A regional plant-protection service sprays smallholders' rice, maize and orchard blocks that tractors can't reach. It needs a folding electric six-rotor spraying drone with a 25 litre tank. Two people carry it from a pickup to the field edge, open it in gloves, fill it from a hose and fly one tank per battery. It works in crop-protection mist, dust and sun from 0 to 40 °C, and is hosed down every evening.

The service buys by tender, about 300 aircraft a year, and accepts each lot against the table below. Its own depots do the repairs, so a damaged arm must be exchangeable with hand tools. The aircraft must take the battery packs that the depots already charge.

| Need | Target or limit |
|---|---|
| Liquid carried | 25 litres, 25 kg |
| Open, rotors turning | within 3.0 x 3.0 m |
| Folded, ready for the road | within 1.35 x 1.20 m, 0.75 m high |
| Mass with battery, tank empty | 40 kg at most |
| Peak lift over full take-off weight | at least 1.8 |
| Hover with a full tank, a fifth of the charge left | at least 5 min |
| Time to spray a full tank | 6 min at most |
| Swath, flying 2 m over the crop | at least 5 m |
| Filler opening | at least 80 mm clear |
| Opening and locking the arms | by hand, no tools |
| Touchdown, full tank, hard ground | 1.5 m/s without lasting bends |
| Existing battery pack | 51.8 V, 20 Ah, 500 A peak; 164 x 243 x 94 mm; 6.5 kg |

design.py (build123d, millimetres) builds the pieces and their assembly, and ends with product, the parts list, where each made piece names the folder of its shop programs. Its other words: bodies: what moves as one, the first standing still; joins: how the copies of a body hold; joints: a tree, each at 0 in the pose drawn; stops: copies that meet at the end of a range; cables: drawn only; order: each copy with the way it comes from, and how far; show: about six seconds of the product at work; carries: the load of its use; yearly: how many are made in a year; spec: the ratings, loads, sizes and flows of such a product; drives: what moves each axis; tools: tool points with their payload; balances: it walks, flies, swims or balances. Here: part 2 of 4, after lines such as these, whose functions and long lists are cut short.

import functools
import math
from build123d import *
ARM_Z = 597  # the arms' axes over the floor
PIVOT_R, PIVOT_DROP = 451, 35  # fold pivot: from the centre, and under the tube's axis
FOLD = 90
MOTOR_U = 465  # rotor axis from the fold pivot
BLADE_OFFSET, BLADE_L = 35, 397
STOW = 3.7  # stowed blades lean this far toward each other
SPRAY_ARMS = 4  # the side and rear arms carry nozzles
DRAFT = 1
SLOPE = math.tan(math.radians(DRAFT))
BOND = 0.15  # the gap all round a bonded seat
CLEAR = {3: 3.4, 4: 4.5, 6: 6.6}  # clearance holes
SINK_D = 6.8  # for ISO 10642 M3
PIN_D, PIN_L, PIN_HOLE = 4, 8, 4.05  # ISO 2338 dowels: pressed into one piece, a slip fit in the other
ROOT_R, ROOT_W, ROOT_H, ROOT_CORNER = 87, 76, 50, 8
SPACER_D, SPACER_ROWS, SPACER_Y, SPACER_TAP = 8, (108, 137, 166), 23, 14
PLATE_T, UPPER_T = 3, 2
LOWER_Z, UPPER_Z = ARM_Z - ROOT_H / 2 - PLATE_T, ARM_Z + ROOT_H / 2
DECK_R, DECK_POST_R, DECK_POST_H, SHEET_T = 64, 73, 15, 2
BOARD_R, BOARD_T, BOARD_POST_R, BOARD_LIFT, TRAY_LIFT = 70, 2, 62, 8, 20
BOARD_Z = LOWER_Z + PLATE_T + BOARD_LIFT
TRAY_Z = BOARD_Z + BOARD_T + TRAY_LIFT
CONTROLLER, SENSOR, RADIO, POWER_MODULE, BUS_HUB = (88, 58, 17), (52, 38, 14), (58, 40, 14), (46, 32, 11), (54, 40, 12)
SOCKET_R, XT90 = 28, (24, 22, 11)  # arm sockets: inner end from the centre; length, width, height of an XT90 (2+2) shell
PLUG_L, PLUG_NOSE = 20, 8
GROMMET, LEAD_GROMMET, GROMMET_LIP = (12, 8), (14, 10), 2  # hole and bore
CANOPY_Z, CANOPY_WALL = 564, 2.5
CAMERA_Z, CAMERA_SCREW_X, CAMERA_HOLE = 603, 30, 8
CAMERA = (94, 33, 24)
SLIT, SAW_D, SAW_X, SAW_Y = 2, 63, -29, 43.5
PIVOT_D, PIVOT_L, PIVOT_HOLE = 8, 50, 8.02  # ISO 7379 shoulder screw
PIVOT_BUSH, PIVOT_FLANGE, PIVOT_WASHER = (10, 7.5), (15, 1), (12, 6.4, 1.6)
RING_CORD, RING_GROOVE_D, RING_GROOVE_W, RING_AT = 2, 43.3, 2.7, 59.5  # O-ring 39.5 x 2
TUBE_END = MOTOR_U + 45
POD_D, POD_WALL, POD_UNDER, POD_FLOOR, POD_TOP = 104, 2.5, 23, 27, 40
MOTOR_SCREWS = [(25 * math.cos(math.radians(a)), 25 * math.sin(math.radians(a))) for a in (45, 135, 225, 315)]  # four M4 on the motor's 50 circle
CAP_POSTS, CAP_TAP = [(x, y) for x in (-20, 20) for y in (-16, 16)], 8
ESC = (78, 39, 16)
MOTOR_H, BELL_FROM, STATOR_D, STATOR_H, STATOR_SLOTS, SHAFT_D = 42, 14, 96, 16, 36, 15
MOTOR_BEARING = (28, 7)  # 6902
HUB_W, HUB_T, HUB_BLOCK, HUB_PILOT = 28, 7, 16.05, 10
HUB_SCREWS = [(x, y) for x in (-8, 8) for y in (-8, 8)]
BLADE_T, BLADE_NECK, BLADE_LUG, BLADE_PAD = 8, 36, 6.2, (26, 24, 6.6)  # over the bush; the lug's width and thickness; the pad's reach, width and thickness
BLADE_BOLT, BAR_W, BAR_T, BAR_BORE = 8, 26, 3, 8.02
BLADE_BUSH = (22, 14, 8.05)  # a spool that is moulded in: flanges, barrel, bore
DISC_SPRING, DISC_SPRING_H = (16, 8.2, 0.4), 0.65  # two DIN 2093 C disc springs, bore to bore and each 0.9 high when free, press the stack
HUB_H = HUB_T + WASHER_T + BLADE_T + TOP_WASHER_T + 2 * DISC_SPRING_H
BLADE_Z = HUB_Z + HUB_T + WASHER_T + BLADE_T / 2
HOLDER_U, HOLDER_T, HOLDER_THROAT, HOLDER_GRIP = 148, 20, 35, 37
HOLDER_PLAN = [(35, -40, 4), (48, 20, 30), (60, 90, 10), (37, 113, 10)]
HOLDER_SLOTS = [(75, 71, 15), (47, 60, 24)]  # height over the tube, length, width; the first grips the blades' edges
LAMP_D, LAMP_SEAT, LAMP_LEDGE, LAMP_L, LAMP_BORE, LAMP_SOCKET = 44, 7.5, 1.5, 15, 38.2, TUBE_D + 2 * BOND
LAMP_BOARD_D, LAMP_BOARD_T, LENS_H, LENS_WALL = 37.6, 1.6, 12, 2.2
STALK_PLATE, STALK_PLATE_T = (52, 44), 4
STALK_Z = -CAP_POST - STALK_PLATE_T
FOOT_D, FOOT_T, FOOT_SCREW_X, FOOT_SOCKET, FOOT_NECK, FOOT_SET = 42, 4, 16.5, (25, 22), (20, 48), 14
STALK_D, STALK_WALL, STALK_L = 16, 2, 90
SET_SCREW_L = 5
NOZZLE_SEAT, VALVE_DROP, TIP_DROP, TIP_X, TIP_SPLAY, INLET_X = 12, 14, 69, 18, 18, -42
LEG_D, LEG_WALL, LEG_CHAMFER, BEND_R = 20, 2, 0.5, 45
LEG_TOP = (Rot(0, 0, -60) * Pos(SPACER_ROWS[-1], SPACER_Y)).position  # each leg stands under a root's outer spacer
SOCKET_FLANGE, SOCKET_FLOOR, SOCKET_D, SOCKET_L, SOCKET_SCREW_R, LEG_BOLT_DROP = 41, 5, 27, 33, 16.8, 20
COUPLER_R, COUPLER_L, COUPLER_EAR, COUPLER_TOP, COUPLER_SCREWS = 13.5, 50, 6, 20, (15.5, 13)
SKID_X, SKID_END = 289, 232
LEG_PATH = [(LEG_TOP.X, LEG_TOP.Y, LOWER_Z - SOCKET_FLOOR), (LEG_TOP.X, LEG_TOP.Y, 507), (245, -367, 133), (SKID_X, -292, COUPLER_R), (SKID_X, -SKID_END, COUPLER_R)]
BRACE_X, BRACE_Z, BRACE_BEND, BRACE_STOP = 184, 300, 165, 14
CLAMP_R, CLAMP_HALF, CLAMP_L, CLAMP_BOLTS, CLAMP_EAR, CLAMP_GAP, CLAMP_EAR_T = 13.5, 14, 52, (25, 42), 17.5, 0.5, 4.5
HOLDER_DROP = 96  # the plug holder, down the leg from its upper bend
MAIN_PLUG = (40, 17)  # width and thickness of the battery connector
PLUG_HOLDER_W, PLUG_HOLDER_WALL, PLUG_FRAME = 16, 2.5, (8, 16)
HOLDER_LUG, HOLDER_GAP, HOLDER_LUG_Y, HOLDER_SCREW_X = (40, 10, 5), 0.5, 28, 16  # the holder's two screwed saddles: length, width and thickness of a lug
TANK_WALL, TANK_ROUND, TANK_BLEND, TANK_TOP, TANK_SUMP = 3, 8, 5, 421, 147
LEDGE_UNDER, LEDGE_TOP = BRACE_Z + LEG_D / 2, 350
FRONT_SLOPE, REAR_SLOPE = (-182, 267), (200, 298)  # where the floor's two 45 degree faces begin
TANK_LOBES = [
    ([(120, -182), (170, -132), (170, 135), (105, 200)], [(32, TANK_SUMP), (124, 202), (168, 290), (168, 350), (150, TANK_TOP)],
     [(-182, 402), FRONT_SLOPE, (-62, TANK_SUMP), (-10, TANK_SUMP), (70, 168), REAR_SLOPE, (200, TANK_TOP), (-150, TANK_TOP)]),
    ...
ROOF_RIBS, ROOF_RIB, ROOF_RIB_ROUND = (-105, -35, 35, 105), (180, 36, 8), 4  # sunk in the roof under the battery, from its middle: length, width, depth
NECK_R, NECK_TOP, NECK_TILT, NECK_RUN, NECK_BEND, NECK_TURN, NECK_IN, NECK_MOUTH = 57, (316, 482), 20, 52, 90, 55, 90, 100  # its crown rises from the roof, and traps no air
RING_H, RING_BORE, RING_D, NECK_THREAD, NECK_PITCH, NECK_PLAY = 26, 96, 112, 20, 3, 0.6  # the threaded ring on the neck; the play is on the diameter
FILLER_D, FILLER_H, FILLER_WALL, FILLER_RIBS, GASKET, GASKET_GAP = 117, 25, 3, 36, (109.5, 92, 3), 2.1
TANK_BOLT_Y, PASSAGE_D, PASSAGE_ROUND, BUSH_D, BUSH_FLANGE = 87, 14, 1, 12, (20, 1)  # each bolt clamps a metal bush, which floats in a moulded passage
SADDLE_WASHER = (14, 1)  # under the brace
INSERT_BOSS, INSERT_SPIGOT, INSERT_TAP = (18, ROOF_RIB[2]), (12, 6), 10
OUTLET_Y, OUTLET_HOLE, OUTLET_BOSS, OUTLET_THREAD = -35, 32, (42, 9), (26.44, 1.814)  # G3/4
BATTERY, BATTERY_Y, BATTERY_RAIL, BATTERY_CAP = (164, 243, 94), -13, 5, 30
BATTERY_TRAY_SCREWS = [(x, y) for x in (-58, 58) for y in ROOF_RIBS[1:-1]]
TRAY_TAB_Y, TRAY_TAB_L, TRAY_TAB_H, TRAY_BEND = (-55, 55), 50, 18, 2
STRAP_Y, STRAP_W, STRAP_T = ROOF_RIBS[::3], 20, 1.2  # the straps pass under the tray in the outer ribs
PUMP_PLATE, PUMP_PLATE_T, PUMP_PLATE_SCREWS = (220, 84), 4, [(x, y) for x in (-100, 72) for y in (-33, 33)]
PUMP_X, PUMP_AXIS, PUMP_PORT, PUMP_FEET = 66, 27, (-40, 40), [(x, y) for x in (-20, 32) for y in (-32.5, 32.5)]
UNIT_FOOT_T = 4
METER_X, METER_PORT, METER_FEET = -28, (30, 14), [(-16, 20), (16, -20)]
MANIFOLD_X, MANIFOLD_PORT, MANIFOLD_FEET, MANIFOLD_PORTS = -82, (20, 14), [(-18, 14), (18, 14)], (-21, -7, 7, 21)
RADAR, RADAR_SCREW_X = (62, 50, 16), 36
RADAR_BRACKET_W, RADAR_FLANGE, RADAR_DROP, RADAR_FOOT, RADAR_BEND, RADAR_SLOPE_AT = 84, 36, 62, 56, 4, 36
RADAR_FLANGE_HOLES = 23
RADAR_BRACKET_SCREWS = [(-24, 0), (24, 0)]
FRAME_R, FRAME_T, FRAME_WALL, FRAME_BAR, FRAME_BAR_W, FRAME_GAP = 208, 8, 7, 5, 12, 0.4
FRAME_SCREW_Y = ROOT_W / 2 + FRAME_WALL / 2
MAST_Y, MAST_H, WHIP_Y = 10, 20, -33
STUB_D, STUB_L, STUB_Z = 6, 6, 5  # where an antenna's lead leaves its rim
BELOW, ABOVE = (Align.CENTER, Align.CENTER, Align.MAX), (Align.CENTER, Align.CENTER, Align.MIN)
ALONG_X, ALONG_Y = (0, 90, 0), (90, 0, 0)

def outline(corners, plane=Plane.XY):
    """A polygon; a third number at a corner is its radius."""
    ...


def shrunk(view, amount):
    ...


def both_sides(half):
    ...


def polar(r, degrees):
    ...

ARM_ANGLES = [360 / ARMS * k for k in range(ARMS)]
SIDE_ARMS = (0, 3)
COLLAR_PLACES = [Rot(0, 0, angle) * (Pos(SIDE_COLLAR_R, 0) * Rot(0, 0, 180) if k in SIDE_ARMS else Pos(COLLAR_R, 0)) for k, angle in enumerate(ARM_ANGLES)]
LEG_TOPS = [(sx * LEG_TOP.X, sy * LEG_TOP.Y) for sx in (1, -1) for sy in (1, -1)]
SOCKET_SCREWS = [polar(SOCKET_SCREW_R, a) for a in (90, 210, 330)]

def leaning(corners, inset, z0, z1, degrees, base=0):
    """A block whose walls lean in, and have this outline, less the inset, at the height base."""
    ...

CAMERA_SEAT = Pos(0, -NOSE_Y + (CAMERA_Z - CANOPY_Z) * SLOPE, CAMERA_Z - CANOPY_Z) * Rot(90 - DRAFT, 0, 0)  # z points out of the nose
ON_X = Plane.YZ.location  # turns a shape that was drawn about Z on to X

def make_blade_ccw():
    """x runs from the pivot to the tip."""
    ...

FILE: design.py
def make_blade_bush():
    flange, barrel, bore = BLADE_BUSH
    with BuildPart() as bush:
        Cylinder(flange / 2, BLADE_T)
        Cylinder(flange / 2, BLADE_PAD[2], mode=Mode.SUBTRACT)
        Cylinder(barrel / 2, BLADE_T)
        Hole(bore / 2)
    return bush.part


def make_blade_cw():
    with BuildPart() as blade:
        add(mirror(make_blade_ccw(), Plane.XZ, mode=Mode.PRIVATE))
    return blade.part


def make_blade_holder():
    """x across the arm, y from the tube's axis toward the blades."""
    with BuildPart() as holder:
        extrude(outline(both_sides(HOLDER_PLAN)), HOLDER_T)
        with BuildSketch():
            Circle(HOLDER_GRIP / 2)  # squeezes the tube
            Polygon(*both_sides([(HOLDER_THROAT / 2 + 6, -44), (HOLDER_THROAT / 2, -22), (HOLDER_THROAT / 2, 0)]), align=None)
            for y, length, width in HOLDER_SLOTS:
                with Locations((0, y)):
                    SlotOverall(length, width)
        extrude(amount=HOLDER_T, mode=Mode.SUBTRACT)
    return holder.part


LAMP_FLOOR = LAMP_SEAT + LAMP_LEDGE
LENS_SPIGOT = LAMP_L - LAMP_FLOOR - LAMP_BOARD_T
LAMP_LEDGE_D = 32


def make_lamp_housing():
    with BuildPart() as housing:
        Cylinder(LAMP_D / 2, LAMP_L, align=ABOVE)
        chamfer(housing.edges().filter_by(GeomType.CIRCLE), 0.5)
        Cylinder(LAMP_SOCKET / 2, LAMP_SEAT, align=ABOVE, mode=Mode.SUBTRACT)
        Hole(LAMP_LEDGE_D / 2)
        with Locations((0, 0, LAMP_FLOOR)):
            Cylinder(LAMP_BORE / 2, LAMP_L, align=ABOVE, mode=Mode.SUBTRACT)
    return housing.part


def make_lamp_board():
    with BuildPart() as board:
        Cylinder(LAMP_BOARD_D / 2, LAMP_BOARD_T, align=ABOVE)
    return board.part


def lens_body(inside=False):
    """z = 0 is the lens's shoulder."""
    r = LAMP_BORE / 2 - BOND
    with BuildPart() as body:
        if inside:
            revolve(outline([(0, -LENS_SPIGOT), (r - LENS_WALL, -LENS_SPIGOT), (r - LENS_WALL - 0.4, LENS_H - LENS_WALL - 1.5, 3), (0, LENS_H - LENS_WALL)], Plane.XZ), Axis.Z)
        else:
            revolve(outline([(0, -LENS_SPIGOT), (r - 0.1, -LENS_SPIGOT), (r, 0), (LAMP_D / 2 - 0.5, 0), (LAMP_D / 2 - 0.6, 2.2), (r + 0.6, 3.4), (r + 0.3, LENS_H - 1.5, 4.5), (0, LENS_H)], Plane.XZ), Axis.Z)
    return body.part


def make_lamp_lens():
    with BuildPart() as lens:
        add(lens_body())
        add(lens_body(inside=True), mode=Mode.SUBTRACT)
    return lens.part


FOOT_SCREWS = [(-FOOT_SCREW_X, 0), (FOOT_SCREW_X, 0)]


def make_stalk_plate():
    with BuildPart() as plate:
        with BuildSketch():
            RectangleRounded(*STALK_PLATE, 6)
        extrude(amount=STALK_PLATE_T)
        with Locations(*CAP_POSTS):
            Hole(CLEAR[3] / 2)
        with Locations(*FOOT_SCREWS):
            Hole(1.5)
        Hole(STALK_D / 2)
    return plate.part


FOOT_OUTSIDE = [(FOOT_D / 2, 0), (FOOT_D / 2, FOOT_T), (FOOT_SOCKET[0] / 2, FOOT_T), (FOOT_SOCKET[0] / 2, FOOT_SOCKET[1]), (FOOT_NECK[0] / 2, FOOT_SOCKET[1] + 3), (FOOT_NECK[0] / 2, FOOT_NECK[1] - 0.5), (FOOT_NECK[0] / 2 - 0.5, FOOT_NECK[1])]
FOOT_BORE, FOOT_THROUGH = STALK_D + 0.1, 12
FOOT_SEAT = FOOT_SET - 6


def make_stalk_foot():
    with BuildPart() as foot:
        revolve(outline([(FOOT_THROUGH / 2, 0), *FOOT_OUTSIDE, (FOOT_BORE / 2, FOOT_NECK[1]), (FOOT_BORE / 2, FOOT_SEAT), (FOOT_THROUGH / 2, FOOT_SEAT)], Plane.XZ), Axis.Z)
        with Locations(*FOOT_SCREWS):
            Hole(CLEAR[3] / 2)
        with Locations((0, 0, FOOT_SET)):
            Cylinder(2, FOOT_D, rotation=ALONG_Y, align=ABOVE, mode=Mode.SUBTRACT)
    return foot.part


def make_stalk():
    with BuildPart() as stalk:
        Cylinder(STALK_D / 2, STALK_L, align=ABOVE)
        Hole(STALK_D / 2 - STALK_WALL)
    return stalk.part


# ================================================================ landing gear
LEG_WAY = (Vector(LEG_PATH[2]) - Vector(LEG_PATH[1])).normalized()
BRACE_CORNER = Vector(BRACE_X, -BRACE_BEND, BRACE_Z)
CLAMP_AT = Vector(LEG_PATH[1]) + LEG_WAY * (BRACE_CORNER - Vector(LEG_PATH[1])).dot(LEG_WAY)  # the brace meets the leg square
BRACE_WAY = (BRACE_CORNER - CLAMP_AT).normalized()
BRACE_END = CLAMP_AT + BRACE_WAY * BRACE_STOP
BRACE_PATH = [tuple(BRACE_END), tuple(BRACE_CORNER), (BRACE_X, BRACE_BEND, BRACE_Z), (BRACE_END.X, -BRACE_END.Y, BRACE_END.Z)]


def flipped(point, sx, sy):
    x, y, z = point
    return Vector(sx * x, sy * y, z)


def clamp_place(sx, sy):
    """x runs along the leg, y into the brace."""
    along, into = flipped(LEG_WAY, sx, sy), flipped(BRACE_WAY, sx, sy)
    return Plane(flipped(CLAMP_AT, sx, sy), x_dir=along * sx * sy, z_dir=along.cross(into) * sx * sy).location


def bent_tube(points):
    with BuildPart() as tube:
        with BuildLine() as path:
            FilletPolyline(*points, radius=BEND_R)
        with BuildSketch(Plane(points[0], z_dir=Vector(points[1]) - Vector(points[0]))):
            Circle(LEG_D / 2)
            Circle(LEG_D / 2 - LEG_WALL, mode=Mode.SUBTRACT)
        sweep(path=path.line)
    return tube.part


@functools.cache
def make_leg_a():
    """Front left and rear right."""
    with BuildPart() as leg:
        add(bent_tube(LEG_PATH))
        chamfer([face.outer_wire().edge() for face in leg.faces().filter_by(GeomType.PLANE)], LEG_CHAMFER)
        with Locations((LEG_TOP.X, LEG_TOP.Y, LOWER_Z - LEG_BOLT_DROP)):
            Cylinder(CLEAR[4] / 2, 2 * LEG_D, rotation=ALONG_X, mode=Mode.SUBTRACT)
    return leg.part


def make_leg_b():
    with BuildPart() as leg:
        add(mirror(make_leg_a(), Plane.YZ, mode=Mode.PRIVATE))
    return leg.part


BRACE_BOLT_SEATS = [clamp_place(1, sy) * Pos(0, y) for sy in (1, -1) for y in CLAMP_BOLTS]


def make_brace():
    with BuildPart() as brace:
        add(bent_tube(BRACE_PATH))
        with Locations(*BRACE_BOLT_SEATS):
            Cylinder(CLEAR[4] / 2, 2 * LEG_D, mode=Mode.SUBTRACT)
        with Locations((BRACE_X, TANK_BOLT_Y, BRACE_Z), (BRACE_X, -TANK_BOLT_Y, BRACE_Z)):
            Cylinder(CLEAR[6] / 2, 2 * LEG_D, mode=Mode.SUBTRACT)
    return brace.part


def clamp_room():
    with BuildPart() as room:
        Cylinder(LEG_D / 2, 4 * CLAMP_HALF, rotation=ALONG_X)
        Cylinder(LEG_D / 2 - 0.02, CLAMP_L + BRACE_STOP, rotation=ALONG_Y, align=BELOW)
    return room.part


def make_brace_clamp():
    """Half of a tee; two of them are bolted round leg and brace."""
    with BuildPart() as clamp:
        Cylinder(CLAMP_R, 2 * CLAMP_HALF + 2, rotation=ALONG_X)
        Cylinder(CLAMP_R - 0.2, CLAMP_L + 1, rotation=ALONG_Y, align=BELOW)
        with Locations(*[(0, y, 0) for y in CLAMP_BOLTS]):
            Cone(5.2, 4.6, CLAMP_R, align=ABOVE)
        with BuildSketch():
            with Locations((0, -CLAMP_EAR + 3)):
                SlotCenterToCenter(6, 9, rotation=90)
        extrude(amount=CLAMP_EAR_T, taper=2 * DRAFT)
        add(leaning(both_sides([(CLAMP_HALF, -30), (CLAMP_HALF, CLAMP_L)]), 0, CLAMP_GAP, 20, 1.5 * DRAFT), mode=Mode.INTERSECT)
        add(clamp_room(), mode=Mode.SUBTRACT)
        with Locations(*[(0, y) for y in CLAMP_BOLTS]):
            Hole(CLEAR[4] / 2)
        with Locations((0, -CLAMP_EAR)):
            Hole(CLEAR[3] / 2)
    return clamp.part


def make_skid():
    with BuildPart() as skid:
        Cylinder(LEG_D / 2, 2 * SKID_END)
        Hole(LEG_D / 2 - LEG_WALL)
    return skid.part


def coupler_profile():
    with BuildSketch() as profile:
        Circle(COUPLER_R)
        RectangleRounded(2 * COUPLER_EAR, COUPLER_TOP, 1.5, align=(Align.CENTER, Align.MIN))
        Circle(LEG_D / 2, mode=Mode.SUBTRACT)
    return profile.sketch


COUPLER_HOLES = [(0, COUPLER_SCREWS[0], side * COUPLER_SCREWS[1]) for side in (1, -1)]


def make_skid_coupler():
    with BuildPart() as coupler:
        extrude(coupler_profile(), COUPLER_L / 2, both=True)
        Box(SLIT, COUPLER_TOP, COUPLER_L, align=(Align.CENTER, Align.MIN, Align.CENTER), mode=Mode.SUBTRACT)
        with Locations(*COUPLER_HOLES):
            Cylinder(CLEAR[3] / 2, COUPLER_EAR, rotation=ALONG_X, align=ABOVE, mode=Mode.SUBTRACT)
            Cylinder(1.5, COUPLER_EAR, rotation=ALONG_X, align=BELOW, mode=Mode.SUBTRACT)
    return coupler.part


SOCKET_OUTSIDE = [(SOCKET_FLANGE / 2, 0), (SOCKET_FLANGE / 2, -SOCKET_FLOOR), (SOCKET_D / 2, -SOCKET_FLOOR), (SOCKET_D / 2, 1 - SOCKET_L), (SOCKET_D / 2 - 1, -SOCKET_L)]
SOCKET_BORE, SOCKET_LEAD = LEG_D + 0.2, (1.5, 4)  # the lead-in: how much wider a side, how deep
SOCKET_INSIDE = [(SOCKET_BORE / 2 + SOCKET_LEAD[0], -SOCKET_L), (SOCKET_BORE / 2, SOCKET_LEAD[1] - SOCKET_L), (SOCKET_BORE / 2, -SOCKET_FLOOR)]


def make_leg_socket():
    with BuildPart() as socket:
        revolve(outline([(0, 0), *SOCKET_OUTSIDE, *SOCKET_INSIDE, (0, -SOCKET_FLOOR)], Plane.XZ), Axis.Z)
        Hole(CLEAR[4] / 2)
        with Locations(*SOCKET_SCREWS):
            Hole(1.5)
        with Locations((0, 0, -LEG_BOLT_DROP)):
            Cylinder(CLEAR[4] / 2, SOCKET_FLANGE, rotation=ALONG_X, mode=Mode.SUBTRACT)
    return socket.part


PLUG_PAD = LEG_D / 2 + PLUG_HOLDER_WALL
PLUG_Z = PLUG_PAD + MAIN_PLUG[1] / 2
HOLDER_LUGS = [(0, side * HOLDER_LUG_Y) for side in (1, -1)]
HOLDER_SCREWS = [(side * HOLDER_SCREW_X, 0) for side in (1, -1)]
HOLDER_SEAT = HOLDER_GAP + HOLDER_LUG[2]


def make_holder_saddle():
    """y runs along the leg."""
    length, width, thick = HOLDER_LUG
    with BuildPart() as saddle:
        Cylinder(PLUG_PAD, width, rotation=ALONG_Y)
        split(bisect_by=Plane.XY.offset(HOLDER_GAP))
        with BuildSketch(Plane.XY.offset(HOLDER_GAP)):
            RectangleRounded(length, width, 3)
        extrude(amount=thick)
        Cylinder(LEG_D / 2, width, rotation=ALONG_Y, mode=Mode.SUBTRACT)
        with Locations(*HOLDER_SCREWS):
            Hole(CLEAR[3] / 2)
    return saddle.part


def make_plug_holder():
    """y runs along the leg, z away from it."""
    start, end = PLUG_FRAME
    with BuildPart() as holder:
        with BuildSketch(Plane.XY.offset(HOLDER_SEAT)):
            Rectangle(PLUG_HOLDER_W, 2 * HOLDER_LUG_Y + HOLDER_LUG[1])
            Rectangle(end, MAIN_PLUG[0], align=(Align.MIN, Align.CENTER))
        extrude(amount=PLUG_PAD - HOLDER_SEAT)
        with BuildSketch(Plane.YZ.offset(start)):
            with Locations((0, PLUG_Z)):
                RectangleRounded(*[size + 2 * PLUG_HOLDER_WALL for size in MAIN_PLUG], 4)
                RectangleRounded(*[size + 2 * BOND for size in MAIN_PLUG], 2, mode=Mode.SUBTRACT)
        extrude(amount=end - start)
        Cylinder(LEG_D / 2, 4 * HOLDER_LUG_Y, rotation=ALONG_Y, mode=Mode.SUBTRACT)
        with Locations(*HOLDER_LUGS):
            add(make_holder_saddle())
    return holder.part


# ================================================================ tank
NECK = Pos(0, *NECK_TOP) * Rot(-NECK_TILT, 0, 0)  # on the mouth, z pointing out
REAR_FACE = Pos(0, *REAR_SLOPE) * Rot(-135, 0, 0) * Pos(0, 92, INSERT_BOSS[1])  # on the fittings: z points out of the tank, y down the slope
FRONT_FACE = Pos(0, *FRONT_SLOPE) * Rot(135, 0, 0) * Pos(0, -RADAR_SLOPE_AT, INSERT_BOSS[1])  # y up the slope
TRAY_FACE = Pos(0, BATTERY_Y, TANK_TOP)
INSERT_SEATS = [face * Pos(*point, -INSERT_BOSS[1]) for face, points in ((TRAY_FACE, BATTERY_TRAY_SCREWS), (REAR_FACE, PUMP_PLATE_SCREWS), (FRONT_FACE, RADAR_BRACKET_SCREWS)) for point in points]
TANK_BOLTS = [(sx * BRACE_X, sy * TANK_BOLT_Y) for sx in (1, -1) for sy in (-1, 1)]
OUTLET = Pos(0, OUTLET_Y, TANK_SUMP)


def tank_lobe(plan, front, side, inset):
    views = [outline(both_sides(plan)), front and outline(both_sides(front), Plane.XZ), side and outline(side, Plane.YZ)]
    with BuildPart() as lobe:
        for k, view in enumerate(view for view in views if view):
            extrude(shrunk(view, TANK_ROUND), 500, both=True, mode=Mode.INTERSECT if k else Mode.ADD)
        offset(amount=TANK_ROUND - inset)
    return lobe.part


def tank_neck(inset):
    r, top = NECK_R - inset, -RING_H - inset
    with BuildPart() as neck:
        revolve(outline([(0, -NECK_RUN), (r, -NECK_RUN), (r, top, 6 - inset), (0, top)], Plane.XZ), Axis.Z)
        bend = Axis((0, -NECK_BEND, -NECK_RUN), (-1, 0, 0))
        with BuildSketch(Plane.XY.offset(-NECK_RUN)) as section:
            Circle(r)
        revolve(axis=bend, revolution_arc=NECK_TURN)
        extrude(section.sketch.rotate(bend, NECK_TURN), -NECK_IN)
    return NECK * neck.part


def roof_rib(inset):
    """The steel that forms it; its floor lies under z = 0."""
    length, width, depth = ROOF_RIB
    with BuildPart() as rib:
        with BuildSketch(Plane.XY.offset(TANK_BLEND)):
            SlotOverall(length + 2 * inset, width + 2 * inset)
        extrude(amount=-TANK_BLEND - depth - inset, taper=20)
        fillet(rib.edges().group_by(Axis.Z)[0], ROOF_RIB_ROUND + inset)
    return rib.part


@functools.cache
def tank_body(inset=0):
    """The tank's outer form, or with an inset the room in it: 26 litres."""
    lobes = [tank_lobe(*views, inset) for views in TANK_LOBES] + [tank_neck(inset)]
    ribs = [TRAY_FACE * Pos(0, y) * roof_rib(inset) for y in ROOF_RIBS]
    with BuildPart() as body:
        add(lobes[0] + lobes[1:])
        fillet(new_edges(*lobes, combined=body.part), TANK_BLEND + inset)
        plain = body.part
        add(ribs, mode=Mode.SUBTRACT)
        fillet(new_edges(plain, *ribs, combined=body.part), TANK_BLEND - inset)
    return body.part


PASSAGES = [Pos(x, y, (LEDGE_UNDER + LEDGE_TOP) / 2) for x, y in TANK_BOLTS]
PASSAGE_L = LEDGE_TOP - LEDGE_UNDER


def passage(inset=0):
    """The pin that forms it, or with an inset the wall on that pin."""
    r, half, blend = PASSAGE_D / 2 + inset, PASSAGE_L / 2 - inset, PASSAGE_ROUND + inset / 2
    side = [(0, half + 1), (r + blend + 0.1, half + 1), (r + blend + 0.1, half), (r, half, blend)]
    with BuildPart() as pin:
        revolve(outline([*side, *[(x, -z, *rest) for x, z, *rest in reversed(side)]], Plane.XZ), Axis.Z)
    return pin.part


def make_tank():
    with BuildPart() as tank:
        add(tank_body())
        with Locations(*PASSAGES):
            add(passage(), mode=Mode.SUBTRACT)
        with BuildPart(mode=Mode.SUBTRACT):
            add(tank_body(TANK_WALL))
            with Locations(*PASSAGES):
                add(passage(TANK_WALL), mode=Mode.SUBTRACT)
        with Locations(*INSERT_SEATS):
            Cylinder(INSERT_SPIGOT[0] / 2, 4 * TANK_WALL, mode=Mode.SUBTRACT)
        with Locations(NECK * Pos(0, 0, -RING_H)):
            Cylinder(NECK_MOUTH / 2, 4 * TANK_WALL, mode=Mode.SUBTRACT)
        with Locations(OUTLET):
            Cylinder(OUTLET_HOLE / 2, 4 * TANK_WALL, mode=Mode.SUBTRACT)
    return tank.part


BUSH_FOOT = PASSAGE_L + LEG_D / 2 - math.sqrt(LEG_D ** 2 - BUSH_D ** 2) / 2


def make_tank_bush():
    """z = 0 is the ledge's top; the foot sits on the brace."""
    with BuildPart() as bush:
        Cylinder(BUSH_D / 2, BUSH_FOOT, align=BELOW)
        Cylinder(BUSH_FLANGE[0] / 2, BUSH_FLANGE[1], align=ABOVE)
        Hole(CLEAR[6] / 2)
        with Locations((0, 0, BRACE_Z - LEDGE_TOP)):
            Cylinder(LEG_D / 2, 2 * BUSH_D, rotation=ALONG_Y, mode=Mode.SUBTRACT)
    return bush.part


RING_NECK = RING_D - 2 * NECK_PITCH  # the thread runs out here


def make_filler_ring():
    """z = 0 is the lip; the spigot is spin-welded into the tank's mouth."""
    with BuildPart() as ring:
        revolve(outline([(RING_BORE / 2, 0), (RING_D / 2 - NECK_PITCH, 0), (RING_D / 2, -NECK_PITCH), (RING_D / 2, -NECK_THREAD), (RING_NECK / 2, -NECK_THREAD), (RING_NECK / 2, -RING_H), (NECK_MOUTH / 2, -RING_H),
                         (NECK_MOUTH / 2, -RING_H - TANK_WALL), (RING_BORE / 2, -RING_H - TANK_WALL)], Plane.XZ), Axis.Z)
    return ring.part


FILLER_SKIRT = FILLER_H - FILLER_WALL
CAP_SLOPE = 0.55 * SLOPE
FILLER_MINOR, FILLER_RELIEF = 109, (112.5, 4.5)
VALVE_STEM, VALVE_D, VENT_HOLE, VENT_HOLES = 4, 14, 2, [(0, 4.5), (0, -4.5)]  # the two-way vent valve's seat
VALVE_BORE, VALVE_BILL, VALVE_LIPS = 2.4, 4, 0.8  # its hollow stem and the duckbill over the cap


def filler_body():
    with BuildPart() as body:
        revolve(outline([(0, -FILLER_SKIRT), (FILLER_D / 2, -FILLER_SKIRT), (FILLER_D / 2 - FILLER_H * CAP_SLOPE, FILLER_WALL, 3), (0, FILLER_WALL)], Plane.XZ), Axis.Z)
        with Locations((0, 0, -FILLER_SKIRT)), PolarLocations(FILLER_D / 2 - 0.2, FILLER_RIBS, 360 / FILLER_RIBS / 2):
            Cone(1.1, 0.7, FILLER_SKIRT - 2, align=ABOVE)
    return body.part


def make_filler_cap():
    """z = 0 is the face that presses the gasket."""
    with BuildPart() as cap:
        add(filler_body())
        Cylinder(FILLER_MINOR / 2, GASKET[2], align=BELOW, mode=Mode.SUBTRACT)  # grips the gasket
        with Locations((0, 0, -GASKET[2])):
            Cylinder(RING_D / 2, FILLER_SKIRT, align=BELOW, mode=Mode.SUBTRACT)
            Cylinder(FILLER_RELIEF[0] / 2, FILLER_RELIEF[1], align=BELOW, mode=Mode.SUBTRACT)
        Hole(VALVE_STEM / 2)
        with Locations(*VENT_HOLES):
            Hole(VENT_HOLE / 2)
    return cap.part


def make_filler_gasket():
    with BuildPart() as gasket:  # closed-cell EPDM: a hand squeezes it by 30%
        Cylinder(GASKET[0] / 2, GASKET[2], align=ABOVE)
        Hole(GASKET[1] / 2)
    return gasket.part


TRAY_HALF, TRAY_END = BATTERY[0] / 2 + 0.5, BATTERY[1] / 2 + 0.5  # inside the tabs
TRAY_END_TAB = 100
TRAY_SLOTS = [(x, y) for x in (-22, 22) for y in range(-80, 81, 20)]
TRAY_SLOT = (34, 8)


def make_battery_tray():
    edge, end = TRAY_HALF - TRAY_BEND, TRAY_END - TRAY_BEND
    with BuildPart() as tray:
        with BuildSketch():
            RectangleRounded(2 * edge, 2 * end, 6)
            with Locations(*BATTERY_TRAY_SCREWS):
                Circle(CLEAR[4] / 2, mode=Mode.SUBTRACT)
            for x, y in TRAY_SLOTS:
                with Locations((x, y)):
                    SlotOverall(*TRAY_SLOT, rotation=math.copysign(25, x), mode=Mode.SUBTRACT)
        extrude(amount=SHEET_T)
        tab = outline([(0, 0), (TRAY_BEND + SHEET_T, 0, TRAY_BEND + SHEET_T - 0.001), (TRAY_BEND + SHEET_T, TRAY_TAB_H), (TRAY_BEND, TRAY_TAB_H), (TRAY_BEND, SHEET_T, TRAY_BEND - 0.001), (0, SHEET_T)], Plane.XZ)
        for angle in (0, 180):
            for y in TRAY_TAB_Y:
                extrude(Rot(0, 0, angle) * Pos(edge, y) * tab, TRAY_TAB_L / 2, both=True)
            extrude(Rot(0, 0, angle + 90) * Pos(end, 0) * tab, TRAY_END_TAB / 2, both=True)
    return tray.part


PUMP_PLATE_TAPS = [(x + dx, y) for dx, feet in ((PUMP_X, PUMP_FEET), (METER_X, METER_FEET), (MANIFOLD_X, MANIFOLD_FEET)) for x, y in feet]
PUMP_WINDOWS = [(-82, 22, 52), (-28, 18, 64), (17, 42, 64), (72, 56, 44)]  # x, length, width


def make_pump_plate():
    with BuildPart() as plate:
        with BuildSketch():
            RectangleRounded(*PUMP_PLATE, 8)
        extrude(amount=PUMP_PLATE_T)
        with Locations(*PUMP_PLATE_SCREWS):
            Hole(CLEAR[4] / 2)
        with Locations(*PUMP_PLATE_TAPS):
            Hole(2)
        with BuildSketch():
            for x, length, width in PUMP_WINDOWS:
                with Locations((x, 0)):
                    RectangleRounded(length, width, 5)
        extrude(amount=PUMP_PLATE_T, mode=Mode.SUBTRACT)
    return plate.part


# the radar bracket: its upright leg's front face lies on y = 0, the outer corner of its foot on z = 0
RADAR_KNEE = PLATE_T * math.tan(math.pi / 8)
RADAR_FLANGE_FACE = Pos(0, PLATE_T, RADAR_DROP + RADAR_KNEE) * Rot(135, 0, 0) * Pos(0, RADAR_FLANGE_HOLES)  # on the face toward the tank, z away from it
FRONT_RADAR = Pos(0, 0, RADAR_DROP / 2 - 1) * Rot(90, 0, 0)
DOWN_RADAR = Pos(0, RADAR_FOOT / 2 + 2, 0) * Rot(180, 0, 0)
RADAR_SCREWS = [(-RADAR_SCREW_X, 0), (RADAR_SCREW_X, 0)]


def make_radar_bracket():
    run, across = RADAR_FLANGE / math.sqrt(2), PLATE_T / math.sqrt(2)
    with BuildPart() as bracket:
        extrude(outline([(0, 0, RADAR_BEND + PLATE_T), (RADAR_FOOT, 0), (RADAR_FOOT, PLATE_T), (PLATE_T, PLATE_T, RADAR_BEND), (PLATE_T, RADAR_DROP + RADAR_KNEE, RADAR_BEND + PLATE_T),
                         (across - run, RADAR_DROP + run + across), (-run, RADAR_DROP + run), (0, RADAR_DROP, RADAR_BEND)], Plane.YZ), RADAR_BRACKET_W / 2, both=True)
        with Locations(RADAR_FLANGE_FACE), Locations(*RADAR_BRACKET_SCREWS):
            Cylinder(CLEAR[4] / 2, 3 * PLATE_T, mode=Mode.SUBTRACT)
        with Locations(FRONT_RADAR, DOWN_RADAR), Locations(*RADAR_SCREWS):
            Cylinder(1.5, 3 * PLATE_T, mode=Mode.SUBTRACT)
    return bracket.part


# ================================================================ antenna frames: x across the arm, y up from its axis
FRAME_HALF, FRAME_TOP, FRAME_FOOT = ROOT_W / 2 + FRAME_WALL, ROOT_H / 2 + FRAME_WALL, FRAME_GAP - ROOT_H / 2
FRAME_TAP, BAR_HALF = 9, FRAME_HALF + 1
FRAME_FEET = [Pos(side * FRAME_SCREW_Y, FRAME_FOOT) * Rot(90, 0, 0) for side in (1, -1)]
MAST_SEATS = [Pos(side * MAST_Y, ROOT_H / 2) * Rot(90, 0, 0) for side in (1, -1)]

def make_antenna_frame():
    with BuildPart() as frame:
        extrude(outline(both_sides([(ROOT_W / 2 + 0.2, ROOT_H / 2, ROOT_CORNER - 2), (ROOT_W / 2 + 0.2, FRAME_FOOT), (FRAME_HALF, FRAME_FOOT), (FRAME_HALF, FRAME_TOP, ROOT_CORNER + 2)])), FRAME_T / 2, both=True)
        with Locations(*FRAME_FEET):
            Hole(1.5, FRAME_TAP)
            Hole(1.25, FRAME_TAP + 3)
        with Locations(*MAST_SEATS):
            CounterSinkHole(CLEAR[3] / 2, SINK_D / 2, FRAME_WALL, 90)
    return frame.part


def make_antenna_bar():
    with BuildPart() as bar:
        Box(2 * BAR_HALF, FRAME_BAR_W, FRAME_BAR, align=BELOW)
        with Locations((FRAME_SCREW_Y, 0), (-FRAME_SCREW_Y, 0)):
            Hole(CLEAR[3] / 2)
        with Locations((WHIP_Y, 0)):
            Hole(2)
    return bar.part


# ================================================================ standard parts
KEY = {3: 2.5, 4: 3, 6: 5}


def hexagon(across_flats, z=0):
    with BuildSketch(Plane.XY.offset(z)) as sketch:
        RegularPolygon(across_flats / 2, 6, major_radius=False)
    return sketch.sketch


def screw_blank(d, length, head, key):
    """A shank under z = 0 and a head of this profile, with its socket."""
    top = head[-1][1]
    with BuildPart() as screw:
        revolve(outline([(0, -length), (0.38 * d, -length), (d / 2, 0.12 * d - length), *head, (0, top)], Plane.XZ), Axis.Z)
        extrude(hexagon(key, top), -0.38 * d, mode=Mode.SUBTRACT)
    return screw.part


def cap_screw(d, length):
    r = {3: 2.75, 4: 3.5}[d]
    return screw_blank(d, length, [(d / 2, 0), (r, 0), (r, 0.9 * d), (0.9 * r, d)], KEY[d])


def button_screw(d, length):
    r, high = {3: 2.85, 4: 3.8, 6: 5.25}[d], 0.55 * d
    return screw_blank(d, length, [(d / 2, 0), (r, 0), (r, 0.15 * high), (0.86 * r, 0.5 * high), (0.5 * r, high)], {3: 2, 4: 2.5, 6: 4}[d])


def countersunk_screw(d, length):
    return screw_blank(d, length, [(d / 2, -0.62 * d), (1.12 * d, 0)], 2)


def set_screw(d, length):
    return screw_blank(d, length, [(d / 2, 0)], 2)


def lock_nut(d):
    flats, body, high = {3: (5.5, 2.4, 4), 4: (7, 3.2, 5), 6: (10, 5.2, 7)}[d]
    with BuildPart() as nut:
        extrude(hexagon(flats), body)
        Cylinder(0.46 * flats, high, align=ABOVE)
        Hole(d / 2)
    return nut.part


def sleeve(outside, bore, length):
    with BuildPart() as tube:
        Cylinder(outside / 2, length, align=ABOVE)
        Hole(bore / 2)
    return tube.part


def make_root_spacer():
    with BuildPart() as spacer:
        Cylinder(SPACER_D / 2, ROOT_H)
        with Locations(Pos(0, 0, ROOT_H / 2), Pos(0, 0, -ROOT_H / 2) * Rot(180, 0, 0)):
            Hole(2, SPACER_TAP)
    return spacer.part


def standoff(length, stud=0):
    with BuildPart() as post:
        Cylinder(0.59 * 5.5, length, align=ABOVE)
        chamfer(post.edges().filter_by(GeomType.CIRCLE), 0.08 * 5.5)
        extrude(Rot(0, 0, 30) * hexagon(5.5), length, mode=Mode.INTERSECT)
        with Locations((0, 0, length)):
            Cylinder(1.5, stud or length, align=BELOW, mode=Mode.SUBTRACT)
        if stud:
            Cylinder(1.175, 0.75, align=BELOW)
            with Locations((0, 0, -0.75)):
                Cylinder(1.5, stud - 0.75, align=BELOW)
            chamfer(post.edges().group_by(Axis.Z)[0], 0.3)
    return post.part


def grommet(hole, bore):
    with BuildPart() as ring:
        with Locations((0, 0, -GROMMET_LIP), (0, 0, PLATE_T)):
            Cylinder(hole / 2 + GROMMET_LIP, GROMMET_LIP, align=ABOVE)
        fillet(ring.edges().filter_by(GeomType.CIRCLE), 0.8)
        Cylinder(hole / 2, PLATE_T, align=ABOVE)
        Hole(bore / 2)
    return ring.part


def make_dowel():
    with BuildPart() as pin:
        Cylinder(PIN_D / 2, PIN_L, align=ABOVE)
        chamfer(pin.edges().filter_by(GeomType.CIRCLE), 0.4)
    return pin.part


PIVOT_THREAD, PIVOT_NECK = 11, (4.6, 2.6)


def make_pivot_bolt():
    r, neck, tip = PIVOT_D / 2 - 0.01, PIVOT_NECK[0] / 2, -PIVOT_L - PIVOT_THREAD
    with BuildPart() as bolt:
        revolve(outline([(0, tip), (2.4, tip), (3, tip + 0.6), (3, -PIVOT_L - PIVOT_NECK[1]), (neck, -PIVOT_L - PIVOT_NECK[1]), (neck, -PIVOT_L), (r, -PIVOT_L), (r, 0), (6.5, 0), (6.5, 5), (6, 5.5), (0, 5.5)], Plane.XZ), Axis.Z)
        extrude(hexagon(4, 5.5), -3.3, mode=Mode.SUBTRACT)
    return bolt.part


def make_pivot_bush():
    flange, thick = PIVOT_FLANGE
    with BuildPart() as bush:
        Cylinder(flange / 2, thick, align=ABOVE)
        Cylinder(PIVOT_BUSH[0] / 2, PIVOT_BUSH[1] - thick, align=BELOW)
        Hole(PIVOT_D / 2 + 0.02)
    return bush.part


def make_disc_spring():
    """As fitted; its rim stands on z = 0."""
    outside, bore, thick = DISC_SPRING
    with BuildPart() as disc:
        revolve(outline([(outside / 2, 0), (outside / 2, thick), (bore / 2, DISC_SPRING_H), (bore / 2, DISC_SPRING_H - thick)], Plane.XZ), Axis.Z)
    return disc.part


def o_ring(bore):
    with BuildPart() as ring:
        Torus((bore + RING_CORD) / 2, RING_CORD / 2)
    return ring.part


BOLT_SHOULDER, BOLT_THREAD = BAR_T + HUB_H - HUB_T, 8


def make_blade_bolt():
    with BuildPart() as bolt:
        revolve(outline([(0, -BOLT_SHOULDER - BOLT_THREAD), (3, -BOLT_SHOULDER - BOLT_THREAD), (3, -BOLT_SHOULDER), (BLADE_BOLT / 2 - 0.02, -BOLT_SHOULDER), (BLADE_BOLT / 2 - 0.02, 0), (6.5, 0), (6.5, 2.4), (5.7, 3.2), (0, 3.2)], Plane.XZ), Axis.Z)
        extrude(hexagon(4, 3.2), -2.6, mode=Mode.SUBTRACT)
    return bolt.part


def make_tank_insert():
    """z = 0 is the tank's skin, to which its shoulder and spigot are welded."""
    with BuildPart() as insert:
        Cylinder(INSERT_BOSS[0] / 2, INSERT_BOSS[1], align=ABOVE)
        Cylinder(INSERT_SPIGOT[0] / 2, INSERT_SPIGOT[1], align=BELOW)
        with Locations((0, 0, INSERT_BOSS[1])):
            Hole(2, INSERT_TAP)
    return insert.part


def make_saddle_washer():
    """The tube's crown lies on z = 0."""
    d, thick = SADDLE_WASHER
    with BuildPart() as washer:
        with Locations((0, 0, thick)):
            Cylinder(d / 2, thick + 3, align=BELOW)
        with Locations((0, 0, -LEG_D / 2)):
            Cylinder(LEG_D / 2, 2 * d, rotation=ALONG_Y, mode=Mode.SUBTRACT)
        Hole(CLEAR[6] / 2)
    return washer.part


def tie(radius, half, top, width, thick):
    """A cable tie round a tube and a lug on it, flat about z = 0; the lug is toward +y."""
    touch = math.atan2(top, half) - math.acos(radius / math.hypot(half, top))
    with BuildPart() as band:
        with BuildSketch():
            with BuildLine():
                foot = polar(radius, math.degrees(touch))
                Polyline(foot, (half, top), (-half, top), (-foot[0], foot[1]))
                ThreePointArc((-foot[0], foot[1]), (0, -radius), foot)
            inside = make_face()
            offset(amount=thick)
            with Locations((0, top)):
                Rectangle(1.5 * width, 0.6 * width, align=(Align.CENTER, Align.MIN))
            add(inside, mode=Mode.SUBTRACT)
        extrude(amount=width / 2, both=True)
    return band.part


# ================================================================ bought units
def make_motor_base():
    with BuildPart() as base:
        Cylinder(31, 6, align=ABOVE)
        Cylinder(17, 29, align=ABOVE)
        Hole(MOTOR_BEARING[0] / 2)
        with Locations(*MOTOR_SCREWS):
            Hole(2)
    return base.part


def make_motor_stator():
    with BuildPart() as stator:
        with BuildSketch(Plane.XY.offset(BELL_FROM - 1)):
            with PolarLocations(STATOR_D / 2 - 7.5, STATOR_SLOTS):
                Rectangle(11, 5.4)  # coils
        extrude(amount=STATOR_H + 6)
        with BuildSketch(Plane.XY.offset(BELL_FROM + 2)):
            Circle(STATOR_D / 2)
            Circle(30, mode=Mode.SUBTRACT)
        extrude(amount=STATOR_H)
        with BuildSketch(Plane.XY.offset(BELL_FROM + 2)):
            Circle(31)
            with PolarLocations(24.5, 6):
                Circle(4.5, mode=Mode.SUBTRACT)
            Circle(17, mode=Mode.SUBTRACT)
        extrude(amount=STATOR_H - 6)
    return stator.part


def make_motor_bell():
    r = POD_D / 2
    with BuildPart() as bell:
        revolve(outline([(0, 1), (SHAFT_D / 2 - 0.04, 1), (SHAFT_D / 2 - 0.04, 30), (17, 30), (17, 36.5), (STATOR_D / 2 + 0.5, 36.5), (STATOR_D / 2 + 0.5, BELL_FROM), (r, BELL_FROM), (r, 35.5), (r - 0.6, 36), (r, 36.5), (r, 38), (r - 2.5, 40),
                         (21, 40.5), (19, MOTOR_H), (HUB_PILOT / 2 - 0.05, MOTOR_H), (HUB_PILOT / 2 - 0.05, MOTOR_H + 5), (0, MOTOR_H + 5)], Plane.XZ), Axis.Z)
        with Locations(*[(x, y, MOTOR_H) for x, y in HUB_SCREWS]):
            Hole(2, 11)
    return bell.part


def make_speed_controller():
    """Potted in its own case; the loom and the lamp's lead leave underneath."""
    length, width, high = ESC
    with BuildPart() as controller:
        with BuildSketch():
            RectangleRounded(length, width, 5)
        extrude(amount=-high)
        chamfer(controller.edges().group_by(Axis.Z)[-1], 1)
    return controller.part


NOZZLE_TIPS = [Pos(side * TIP_X, 0, -TIP_DROP) * Rot(0, 180 - side * TIP_SPLAY, 0) for side in (1, -1)]  # z is the way of the spray
NOZZLE_FORK = TIP_DROP - 14


def make_nozzle_body():
    """z = 0 is the stalk's end."""
    with BuildPart() as body:
        revolve(outline([(0, -NOZZLE_FORK), (13, -NOZZLE_FORK + 2), (13, -34), (9, -31), (9, -3), (11, -2), (11, NOZZLE_SEAT), (0, NOZZLE_SEAT)], Plane.XZ), Axis.Z)
        with Locations((0, 0, NOZZLE_SEAT / 2)):  # boss for the set screw
            Cylinder(4.5, STALK_D / 2 + SET_SCREW_L, rotation=ALONG_Y, align=BELOW)
            Cylinder(2, STALK_D, rotation=ALONG_Y, align=BELOW, mode=Mode.SUBTRACT)
        Cylinder(FOOT_BORE / 2, NOZZLE_SEAT, align=ABOVE, mode=Mode.SUBTRACT)
        revolve(Pos(0, 0, -VALVE_DROP) * outline([(INLET_X, 0), (INLET_X, 6.5), (-30, 6.5), (-29, 13.5), (-14, 13.5), (-13, 10), (9, 10), (12, 7), (12, 0)]), Axis((0, 0, -VALVE_DROP), (1, 0, 0)))  # anti-drip valve
        with Locations((0, 0, -NOZZLE_FORK - 1)):
            Cylinder(7.5, 2 * TIP_X + 4, rotation=ALONG_X)
        with Locations(*NOZZLE_TIPS):
            Cylinder(7, 13, align=BELOW)
            Cylinder(7, 8, align=ABOVE)
            Cylinder(2, 27, mode=Mode.SUBTRACT)
        with Locations((0, 0, -NOZZLE_FORK - 1)):
            Cylinder(2.2, 2 * TIP_X - 4, rotation=ALONG_X, mode=Mode.SUBTRACT)
            Cylinder(2, NOZZLE_FORK + 1 - VALVE_DROP, align=ABOVE, mode=Mode.SUBTRACT)
        with Locations((INLET_X, 0, -VALVE_DROP)):
            Cylinder(2.2, 3 - INLET_X, rotation=ALONG_X, align=ABOVE, mode=Mode.SUBTRACT)
    return body.part


def make_nozzle_cap():
    with BuildPart() as cap:
        revolve(outline([(7, -3), (14, -3, 2), (14, 11, 4), (6.5, 14), (5.5, 20), (0.6, 20), (0.6, 12), (2, 8), (7, 8)], Plane.XZ), Axis.Z)
        with Locations((0, 15, 6), (0, -15, 6)):
            Box(4, 6, 8)  # finger wings
        with Locations((0, 0, 20)):
            Box(1.4, 14, 3, mode=Mode.SUBTRACT)  # the fan's slot
    return cap.part


def make_battery():
    width, length, high = BATTERY
    with BuildPart() as battery:
        with BuildSketch(Plane.XZ):
            with Locations((0, (high + BATTERY_RAIL) / 2)):
                RectangleRounded(width, high - BATTERY_RAIL, 4)
        extrude(amount=length / 2, both=True)
        chamfer(battery.faces().filter_by(Plane.XZ).edges(), 3)
        with Locations((width / 2 - 10, 0), (10 - width / 2, 0)):
            Box(10, length - 14, BATTERY_RAIL + 1, align=ABOVE)
        with Locations((width / 2, 0, 52), (-width / 2, 0, 52)):
            Box(2, length - 64, high - 34, mode=Mode.SUBTRACT)
        with Locations((-25, -length / 2, high - 26)):
            Box(56, 2, 16, mode=Mode.SUBTRACT)  # charge display
        with BuildSketch(Plane.XZ.offset(length / 2 - BATTERY_CAP), Plane.XZ.offset(BATTERY_CAP - length / 2)):  # the seams of the end caps
            with Locations((0, (high + BATTERY_RAIL) / 2)):
                Rectangle(width + 2, high - BATTERY_RAIL)
                RectangleRounded(width - 1.6, high - BATTERY_RAIL - 1.6, 3.2, mode=Mode.SUBTRACT)
        extrude(amount=0.6, both=True, mode=Mode.SUBTRACT)
    return battery.part


def make_battery_strap():
    width, _, high = BATTERY
    with BuildPart() as strap:
        inside = [(width / 2 - 1, 0, 0.3), (width / 2, SHEET_T + BATTERY_RAIL), (width / 2, SHEET_T + high, 4)]
        with BuildSketch(Plane.XZ):
            loop = add(outline(both_sides(inside)))
            offset(amount=STRAP_T)
            add(loop, mode=Mode.SUBTRACT)
        extrude(amount=STRAP_W / 2, both=True)
    return strap.part


def module(length, width, high, ports=2):
    """An electronics case with a row of sockets at each end."""
    with BuildPart() as case:
        with BuildSketch():
            RectangleRounded(length, width, 3)
        extrude(amount=high)
        chamfer(case.edges().group_by(Axis.Z)[-1], 1.2)
        with Locations((0, 0, high / 2)), GridLocations(length, 11, 2, ports):
            Box(1.6, 8.5, 4.5, mode=Mode.SUBTRACT)
    return case.part


def make_radio():
    length, width, high = RADIO
    with BuildPart() as radio:
        add(module(*RADIO, 3))
        with Locations((0, 0, high)), PolarLocations(9.5, 7):
            Box(11, 3.5, 6, rotation=(0, 0, 25), mode=Mode.SUBTRACT)  # fan
    return radio.part


def make_arm_socket():
    length, width, high = XT90
    with BuildPart() as socket:
        Box(length, width, high, align=(Align.MIN, Align.CENTER, Align.MIN))
        with Locations((length, 0, high / 2)):
            extrude(plug_nose(length - PLUG_NOSE), PLUG_NOSE, dir=(1, 0, 0), mode=Mode.SUBTRACT)
    return socket.part


def plug_nose(x):
    """Two cut corners key the plug."""
    _, width, high = XT90
    return outline([(1.5 - width / 2, 1.2), (width / 2 - 4, 1.2), (width / 2 - 1.5, 3.7), (width / 2 - 1.5, high - 3.7), (width / 2 - 4, high - 1.2), (1.5 - width / 2, high - 1.2)], Plane.YZ.offset(x))


def make_arm_plug():
    _, width, high = XT90
    with BuildPart() as plug:
        with Locations((0, 0, high / 2)):
            Box(PLUG_L, width, high - 0.6, align=(Align.MIN, Align.CENTER, Align.CENTER))
        extrude(plug_nose(0), PLUG_NOSE, dir=(-1, 0, 0))
    return plug.part


def connector(sections):
    """A shell through sections (x, width, thickness) along X."""
    with BuildPart() as shell:
        for x, width, thick in sections:
            with BuildSketch(Plane.YZ.offset(x)):
                RectangleRounded(width, thick, 2)
        loft(ruled=True)
    return shell.part


MAIN_TAIL = (28, 13)
MAIN_X = (-19, -7, 21, 40)  # the battery's half, the yellow shell, the boot
MAIN_POLES = [(10, 10), (-10, 12)]  # y and diameter of the two contact sleeves: they differ, so the halves mate one way only


def make_main_plug():
    with BuildPart() as plug:
        add(connector([(MAIN_X[1], *MAIN_PLUG), (MAIN_X[2], *MAIN_PLUG)]))
        for y, d in MAIN_POLES:
            with Locations((MAIN_X[1], y, 0)):
                Cylinder(d / 2, 14, rotation=ALONG_X, align=ABOVE, mode=Mode.SUBTRACT)
    return plug.part


def make_battery_plug():
    with BuildPart() as plug:
        add(connector([(MAIN_X[0], *MAIN_TAIL), (MAIN_X[1], MAIN_PLUG[0] - 4, MAIN_PLUG[1] - 1)]))
        for y, d in MAIN_POLES:
            with Locations((MAIN_X[1], y, 0)):
                Cylinder(d / 2, 14, rotation=ALONG_X, align=ABOVE)
    return plug.part


CAMERA_LAMPS, CAMERA_LAMP_D, CAMERA_LENS_D = [(-32, 0), (32, 0)], 19, 15


def make_camera_pod():
    width, high, deep = CAMERA
    with BuildPart() as pod:
        with BuildSketch():
            SlotOverall(width, high)
            RectangleRounded(width - 44, high + 4, 6)
        extrude(amount=deep, taper=4)
        chamfer(pod.edges().group_by(Axis.Z)[-1], 1.5)
        with Locations((0, 0, deep)):
            Hole(CAMERA_LENS_D / 2, 6)
            with Locations(*CAMERA_LAMPS):
                Hole(CAMERA_LAMP_D / 2, 3)
        with Locations((CAMERA_SCREW_X, 0), (-CAMERA_SCREW_X, 0)):
            Cylinder(1.5, 8, align=ABOVE, mode=Mode.SUBTRACT)
    return pod.part


def lens(d, high):
    with BuildPart() as glass:
        Cylinder(d / 2, high, align=ABOVE)
        fillet(glass.edges().group_by(Axis.Z)[-1], 1.5)
    return glass.part


def antenna(d, high, side):
    with BuildPart() as disc:
        revolve(outline([(0, 0), (d / 2 - 3, 0), (d / 2, 0.2 * high), (d / 2, 0.4 * high), (d / 2 - 0.5, 0.45 * high), (d / 2 - 2, 0.92 * high, 0.42 * high), (d / 4, high), (0, high)], Plane.XZ), Axis.Z)
        with Locations((side * d / 2, 0, STUB_Z)):
            Cylinder(STUB_D / 2, 2 * STUB_L, rotation=ALONG_X)
        with Locations((MAST_Y, 0), (-MAST_Y, 0)):
            Cylinder(1.5, 10, align=ABOVE, mode=Mode.SUBTRACT)
    return disc.part


def make_whip():
    with BuildPart() as whip:
        revolve(outline([(0, -44), (3.5, -44, 3), (3.5, 0), (2, 0), (2, FRAME_BAR - 0.5), (0, FRAME_BAR - 0.5)], Plane.XZ), Axis.Z)
    return whip.part


def feet(points):
    """Lugs that join a unit's screws to its middle."""
    with BuildPart() as lugs:
        with BuildSketch():
            for x, y in points:
                with Locations((x, y / 2)):
                    SlotCenterToCenter(abs(y), 11, rotation=90)
            Rectangle(2 * max(abs(x) for x, _ in points), 10)
            with Locations(*points):
                Circle(CLEAR[4] / 2, mode=Mode.SUBTRACT)
        extrude(amount=UNIT_FOOT_T)
    return lugs.part


def make_pump():
    port_x, port_y = PUMP_PORT
    with BuildPart() as pump:
        add(feet(PUMP_FEET))
        with Locations((6, 0, 1)):
            Box(58, 26, 8, align=ABOVE)
        revolve(Pos(0, 0, PUMP_AXIS) * outline([(-8, 0), (-8, 24), (56, 24, 3), (56, 0)]), Axis((0, 0, PUMP_AXIS), (1, 0, 0)))  # motor
        with BuildSketch(Plane.YZ.offset(-8)):
            with Locations((0, PUMP_AXIS)):
                RectangleRounded(52, 50, 10)
        extrude(amount=-24)  # eccentric and diaphragm
        with BuildSketch(Plane.YZ.offset(-32)):
            with Locations((0, PUMP_AXIS)):
                RectangleRounded(42, 40, 9)
        extrude(amount=-35, taper=3)  # valve head
        with Locations((port_x, 0, PUMP_AXIS)):
            Cylinder(5.25, port_y, rotation=ALONG_Y, align=BELOW)
            Cylinder(3.25, port_y, rotation=ALONG_Y, align=ABOVE)
            Cylinder(2.2, 2 * port_y, rotation=ALONG_Y, mode=Mode.SUBTRACT)
    return pump.part


def make_flow_meter():
    reach, high = METER_PORT
    with BuildPart() as meter:
        add(feet(METER_FEET))
        Cylinder(17, 26, align=ABOVE)
        with Locations((0, 0, high)):
            Cylinder(7, 2 * reach, rotation=ALONG_Y)
            Cylinder(2.5, 2 * reach, rotation=ALONG_Y, mode=Mode.SUBTRACT)
    return meter.part


def make_manifold():
    reach, high = MANIFOLD_PORT
    with BuildPart() as manifold:
        add(feet(MANIFOLD_FEET))
        Box(56, 16, high + 8, align=ABOVE)
        with Locations((0, 0, high)):
            Cylinder(7, reach, rotation=ALONG_Y, align=BELOW)
            with Locations(*[(x, 0) for x in MANIFOLD_PORTS]):
                Cylinder(6, reach, rotation=ALONG_Y, align=ABOVE)
                Cylinder(2, reach, rotation=ALONG_Y, align=ABOVE, mode=Mode.SUBTRACT)
            Cylinder(2.5, reach, rotation=ALONG_Y, align=BELOW, mode=Mode.SUBTRACT)
            Cylinder(3, 50, rotation=ALONG_X, mode=Mode.SUBTRACT)
    return manifold.part


OUTLET_DROP, OUTLET_REACH, STRAINER_D = 21, 36, 22
OUTLET_RING, OUTLET_GROOVE = 30, 1.5  # O-ring 30 x 2, and its groove's depth


def make_outlet_boss():
    flange, high = OUTLET_BOSS
    with BuildPart() as boss:
        Cylinder(flange / 2, high, align=BELOW)
        Cylinder(OUTLET_HOLE / 2, TANK_WALL, align=ABOVE)
        Hole(OUTLET_THREAD[0] / 2)
    return boss.part


def make_outlet():
    """Screwed out, it drains the tank and brings the strainer with it."""
    seat, r, foot = -OUTLET_BOSS[1], OUTLET_THREAD[0] / 2, -OUTLET_DROP - 9
    inner, outer = [(OUTLET_RING + RING_CORD + side * RING_GROOVE_W) / 2 for side in (-1, 1)]
    with BuildPart() as outlet:
        revolve(outline([(0, foot), (17, foot), (20, foot + 3), (20, seat), (outer, seat), (outer, seat - OUTLET_GROOVE), (inner, seat - OUTLET_GROOVE), (inner, seat), (r, seat), (r, TANK_WALL),
                         (STRAINER_D / 2, TANK_WALL), (STRAINER_D / 2, 24), (0, 24)], Plane.XZ), Axis.Z)
        with Locations((0, 0, -OUTLET_DROP)):
            Cylinder(5.25, OUTLET_REACH, rotation=ALONG_Y, align=BELOW)
            Cylinder(3.8, OUTLET_REACH, rotation=ALONG_Y, align=BELOW, mode=Mode.SUBTRACT)
        with Locations((0, 0, foot + 4)):
            Cylinder(8.5, 18 - foot, align=ABOVE, mode=Mode.SUBTRACT)
        with Locations((0, 0, TANK_WALL)), PolarLocations(STRAINER_D / 2, 8):
            Box(8, 3, 16, align=ABOVE, mode=Mode.SUBTRACT)  # strainer
    return outlet.part


def make_vent_valve():
    """Its rim lies on z = 0. The umbrella lets air in as the tank empties, and the duckbill lets it out as the tank warms or climbs; both lie shut."""
    r, tip = VALVE_STEM / 2, FILLER_WALL + VALVE_BILL
    with BuildPart() as valve:
        revolve(outline([(VALVE_BORE / 2, -1.8), (3, -1.6), (VALVE_D / 2, -0.4), (VALVE_D / 2, 0), (VALVE_D / 2 - 1, 0), (3, -0.8), (r, -0.8), (r, FILLER_WALL), (r + 0.4, FILLER_WALL),
                         (r - 0.4, tip), (0, tip), (0, tip - VALVE_LIPS), (VALVE_BORE / 2, FILLER_WALL)], Plane.XZ), Axis.Z)
        for side in (-1, 1):  # the bill's two flats
            extrude(outline([(side * VALVE_LIPS / 2, tip), (side * VALVE_STEM, tip), (side * VALVE_STEM, FILLER_WALL), (side * (r + 0.8), FILLER_WALL)], Plane.XZ), VALVE_STEM, both=True, mode=Mode.SUBTRACT)
    return valve.part


def make_radar():
    width, high, deep = RADAR
    with BuildPart() as radar:
        with BuildSketch():
            RectangleRounded(width, high, 6)
        extrude(amount=deep, taper=3)
        fillet(radar.edges().group_by(Axis.Z)[-1], 2)
        with BuildSketch():
            SlotCenterToCenter(2 * RADAR_SCREW_X, 10)
        extrude(amount=PLATE_T)
        with Locations(*RADAR_SCREWS):
            Hole(CLEAR[3] / 2)
    return radar.part


# ================================================================ where the copies stand
FLIP = Rot(180, 0, 0)
INNER = [Rot(0, 0, angle) * Pos(0, 0, ARM_Z) for angle in ARM_ANGLES]  # x along the inner arm
HINGES = [at * Pos(PIVOT_R, 0) for at in INNER]
OUTER = [at * Pos(0, 0, -PIVOT_DROP) * Rot(0, FOLD, 0) * Pos(0, 0, PIVOT_DROP) for at in HINGES]  # x along the hanging tube, z toward the rotor
PODS = [at * Pos(MOTOR_U, 0) for at in OUTER]
SPRAYERS = PODS[:SPRAY_ARMS]
FEET = [at * Pos(0, 0, STALK_Z) * FLIP for at in SPRAYERS]
NOZZLE_Z = STALK_Z - FOOT_SEAT - STALK_L
NOZZLES = [at * Pos(0, 0, NOZZLE_Z) for at in SPRAYERS]
LAMPS = [at * Pos(TUBE_END - LAMP_SEAT, 0) * ON_X for at in OUTER]
SLEEVE_TURN = Rot(0, 0, -90)
PIVOT_SIDES = [Pos(0, 0, -PIVOT_DROP) * Rot(-90 * side, 0, 0) for side in (1, -1)]  # z points out through a cheek
BLADE_PLACES = [Pos(0, side * BLADE_OFFSET, BLADE_Z) * Rot(0, 0, 180 + side * STOW) for side in (1, -1)]
FRAMES = [INNER[k] * Pos(FRAME_R, 0) * ON_X for k in SIDE_ARMS]
BARS = [INNER[k] * Pos(FRAME_R, 0, -ROOT_H / 2) * Rot(0, 0, 90) for k in SIDE_ARMS]
DISCS = [INNER[k] * Pos(FRAME_R, 0, FRAME_TOP + MAST_H) * Rot(0, 0, 90) for k in SIDE_ARMS]
COLLARS = [Pos(0, 0, ARM_Z) * at for at in COLLAR_PLACES]
CANOPY = Pos(0, 0, CANOPY_Z)
NOSE = CANOPY * CAMERA_SEAT
SOCKETS = [Pos(x, y, LOWER_Z) for x, y in LEG_TOPS]
LEG_BOLTS = [at * Pos(0, 0, -LEG_BOLT_DROP) * Rot(0, math.copysign(90, at.position.X), 0) for at in SOCKETS]
SIDES = [Rot(0, 0, 0), Rot(0, 0, 180)]
CLAMPS = [side * clamp_place(1, sy) for side in SIDES for sy in (1, -1)]
CLAMPS = [at if (at * Pos(0, 0, 1)).position.Z > at.position.Z else at * Rot(0, 180, 0) for at in CLAMPS]  # z up and outward
COUPLERS = [side * Pos(SKID_X, y, COUPLER_R) * Rot(90, 0, 0) for side in SIDES for y in (-SKID_END, SKID_END)]
ACROSS_LEG = Vector(-LEG_WAY.Y, LEG_WAY.X, 0).normalized()
PLUG_HOLDER = Plane(Vector(LEG_PATH[1]) + LEG_WAY * HOLDER_DROP, x_dir=ACROSS_LEG, z_dir=LEG_WAY.cross(ACROSS_LEG)).location
MAIN = PLUG_HOLDER * Pos(0, 0, PLUG_Z)
HOLDER_CLAMPS = [PLUG_HOLDER * Pos(*point) for point in HOLDER_LUGS]
ARM_SOCKETS = [Rot(0, 0, angle) * Pos(SOCKET_R, 0, BOARD_Z + BOARD_T) for angle in ARM_ANGLES]
FLIGHT_CONTROLLER = Pos(0, 0, TRAY_Z + SHEET_T) * Rot(0, 0, 90)
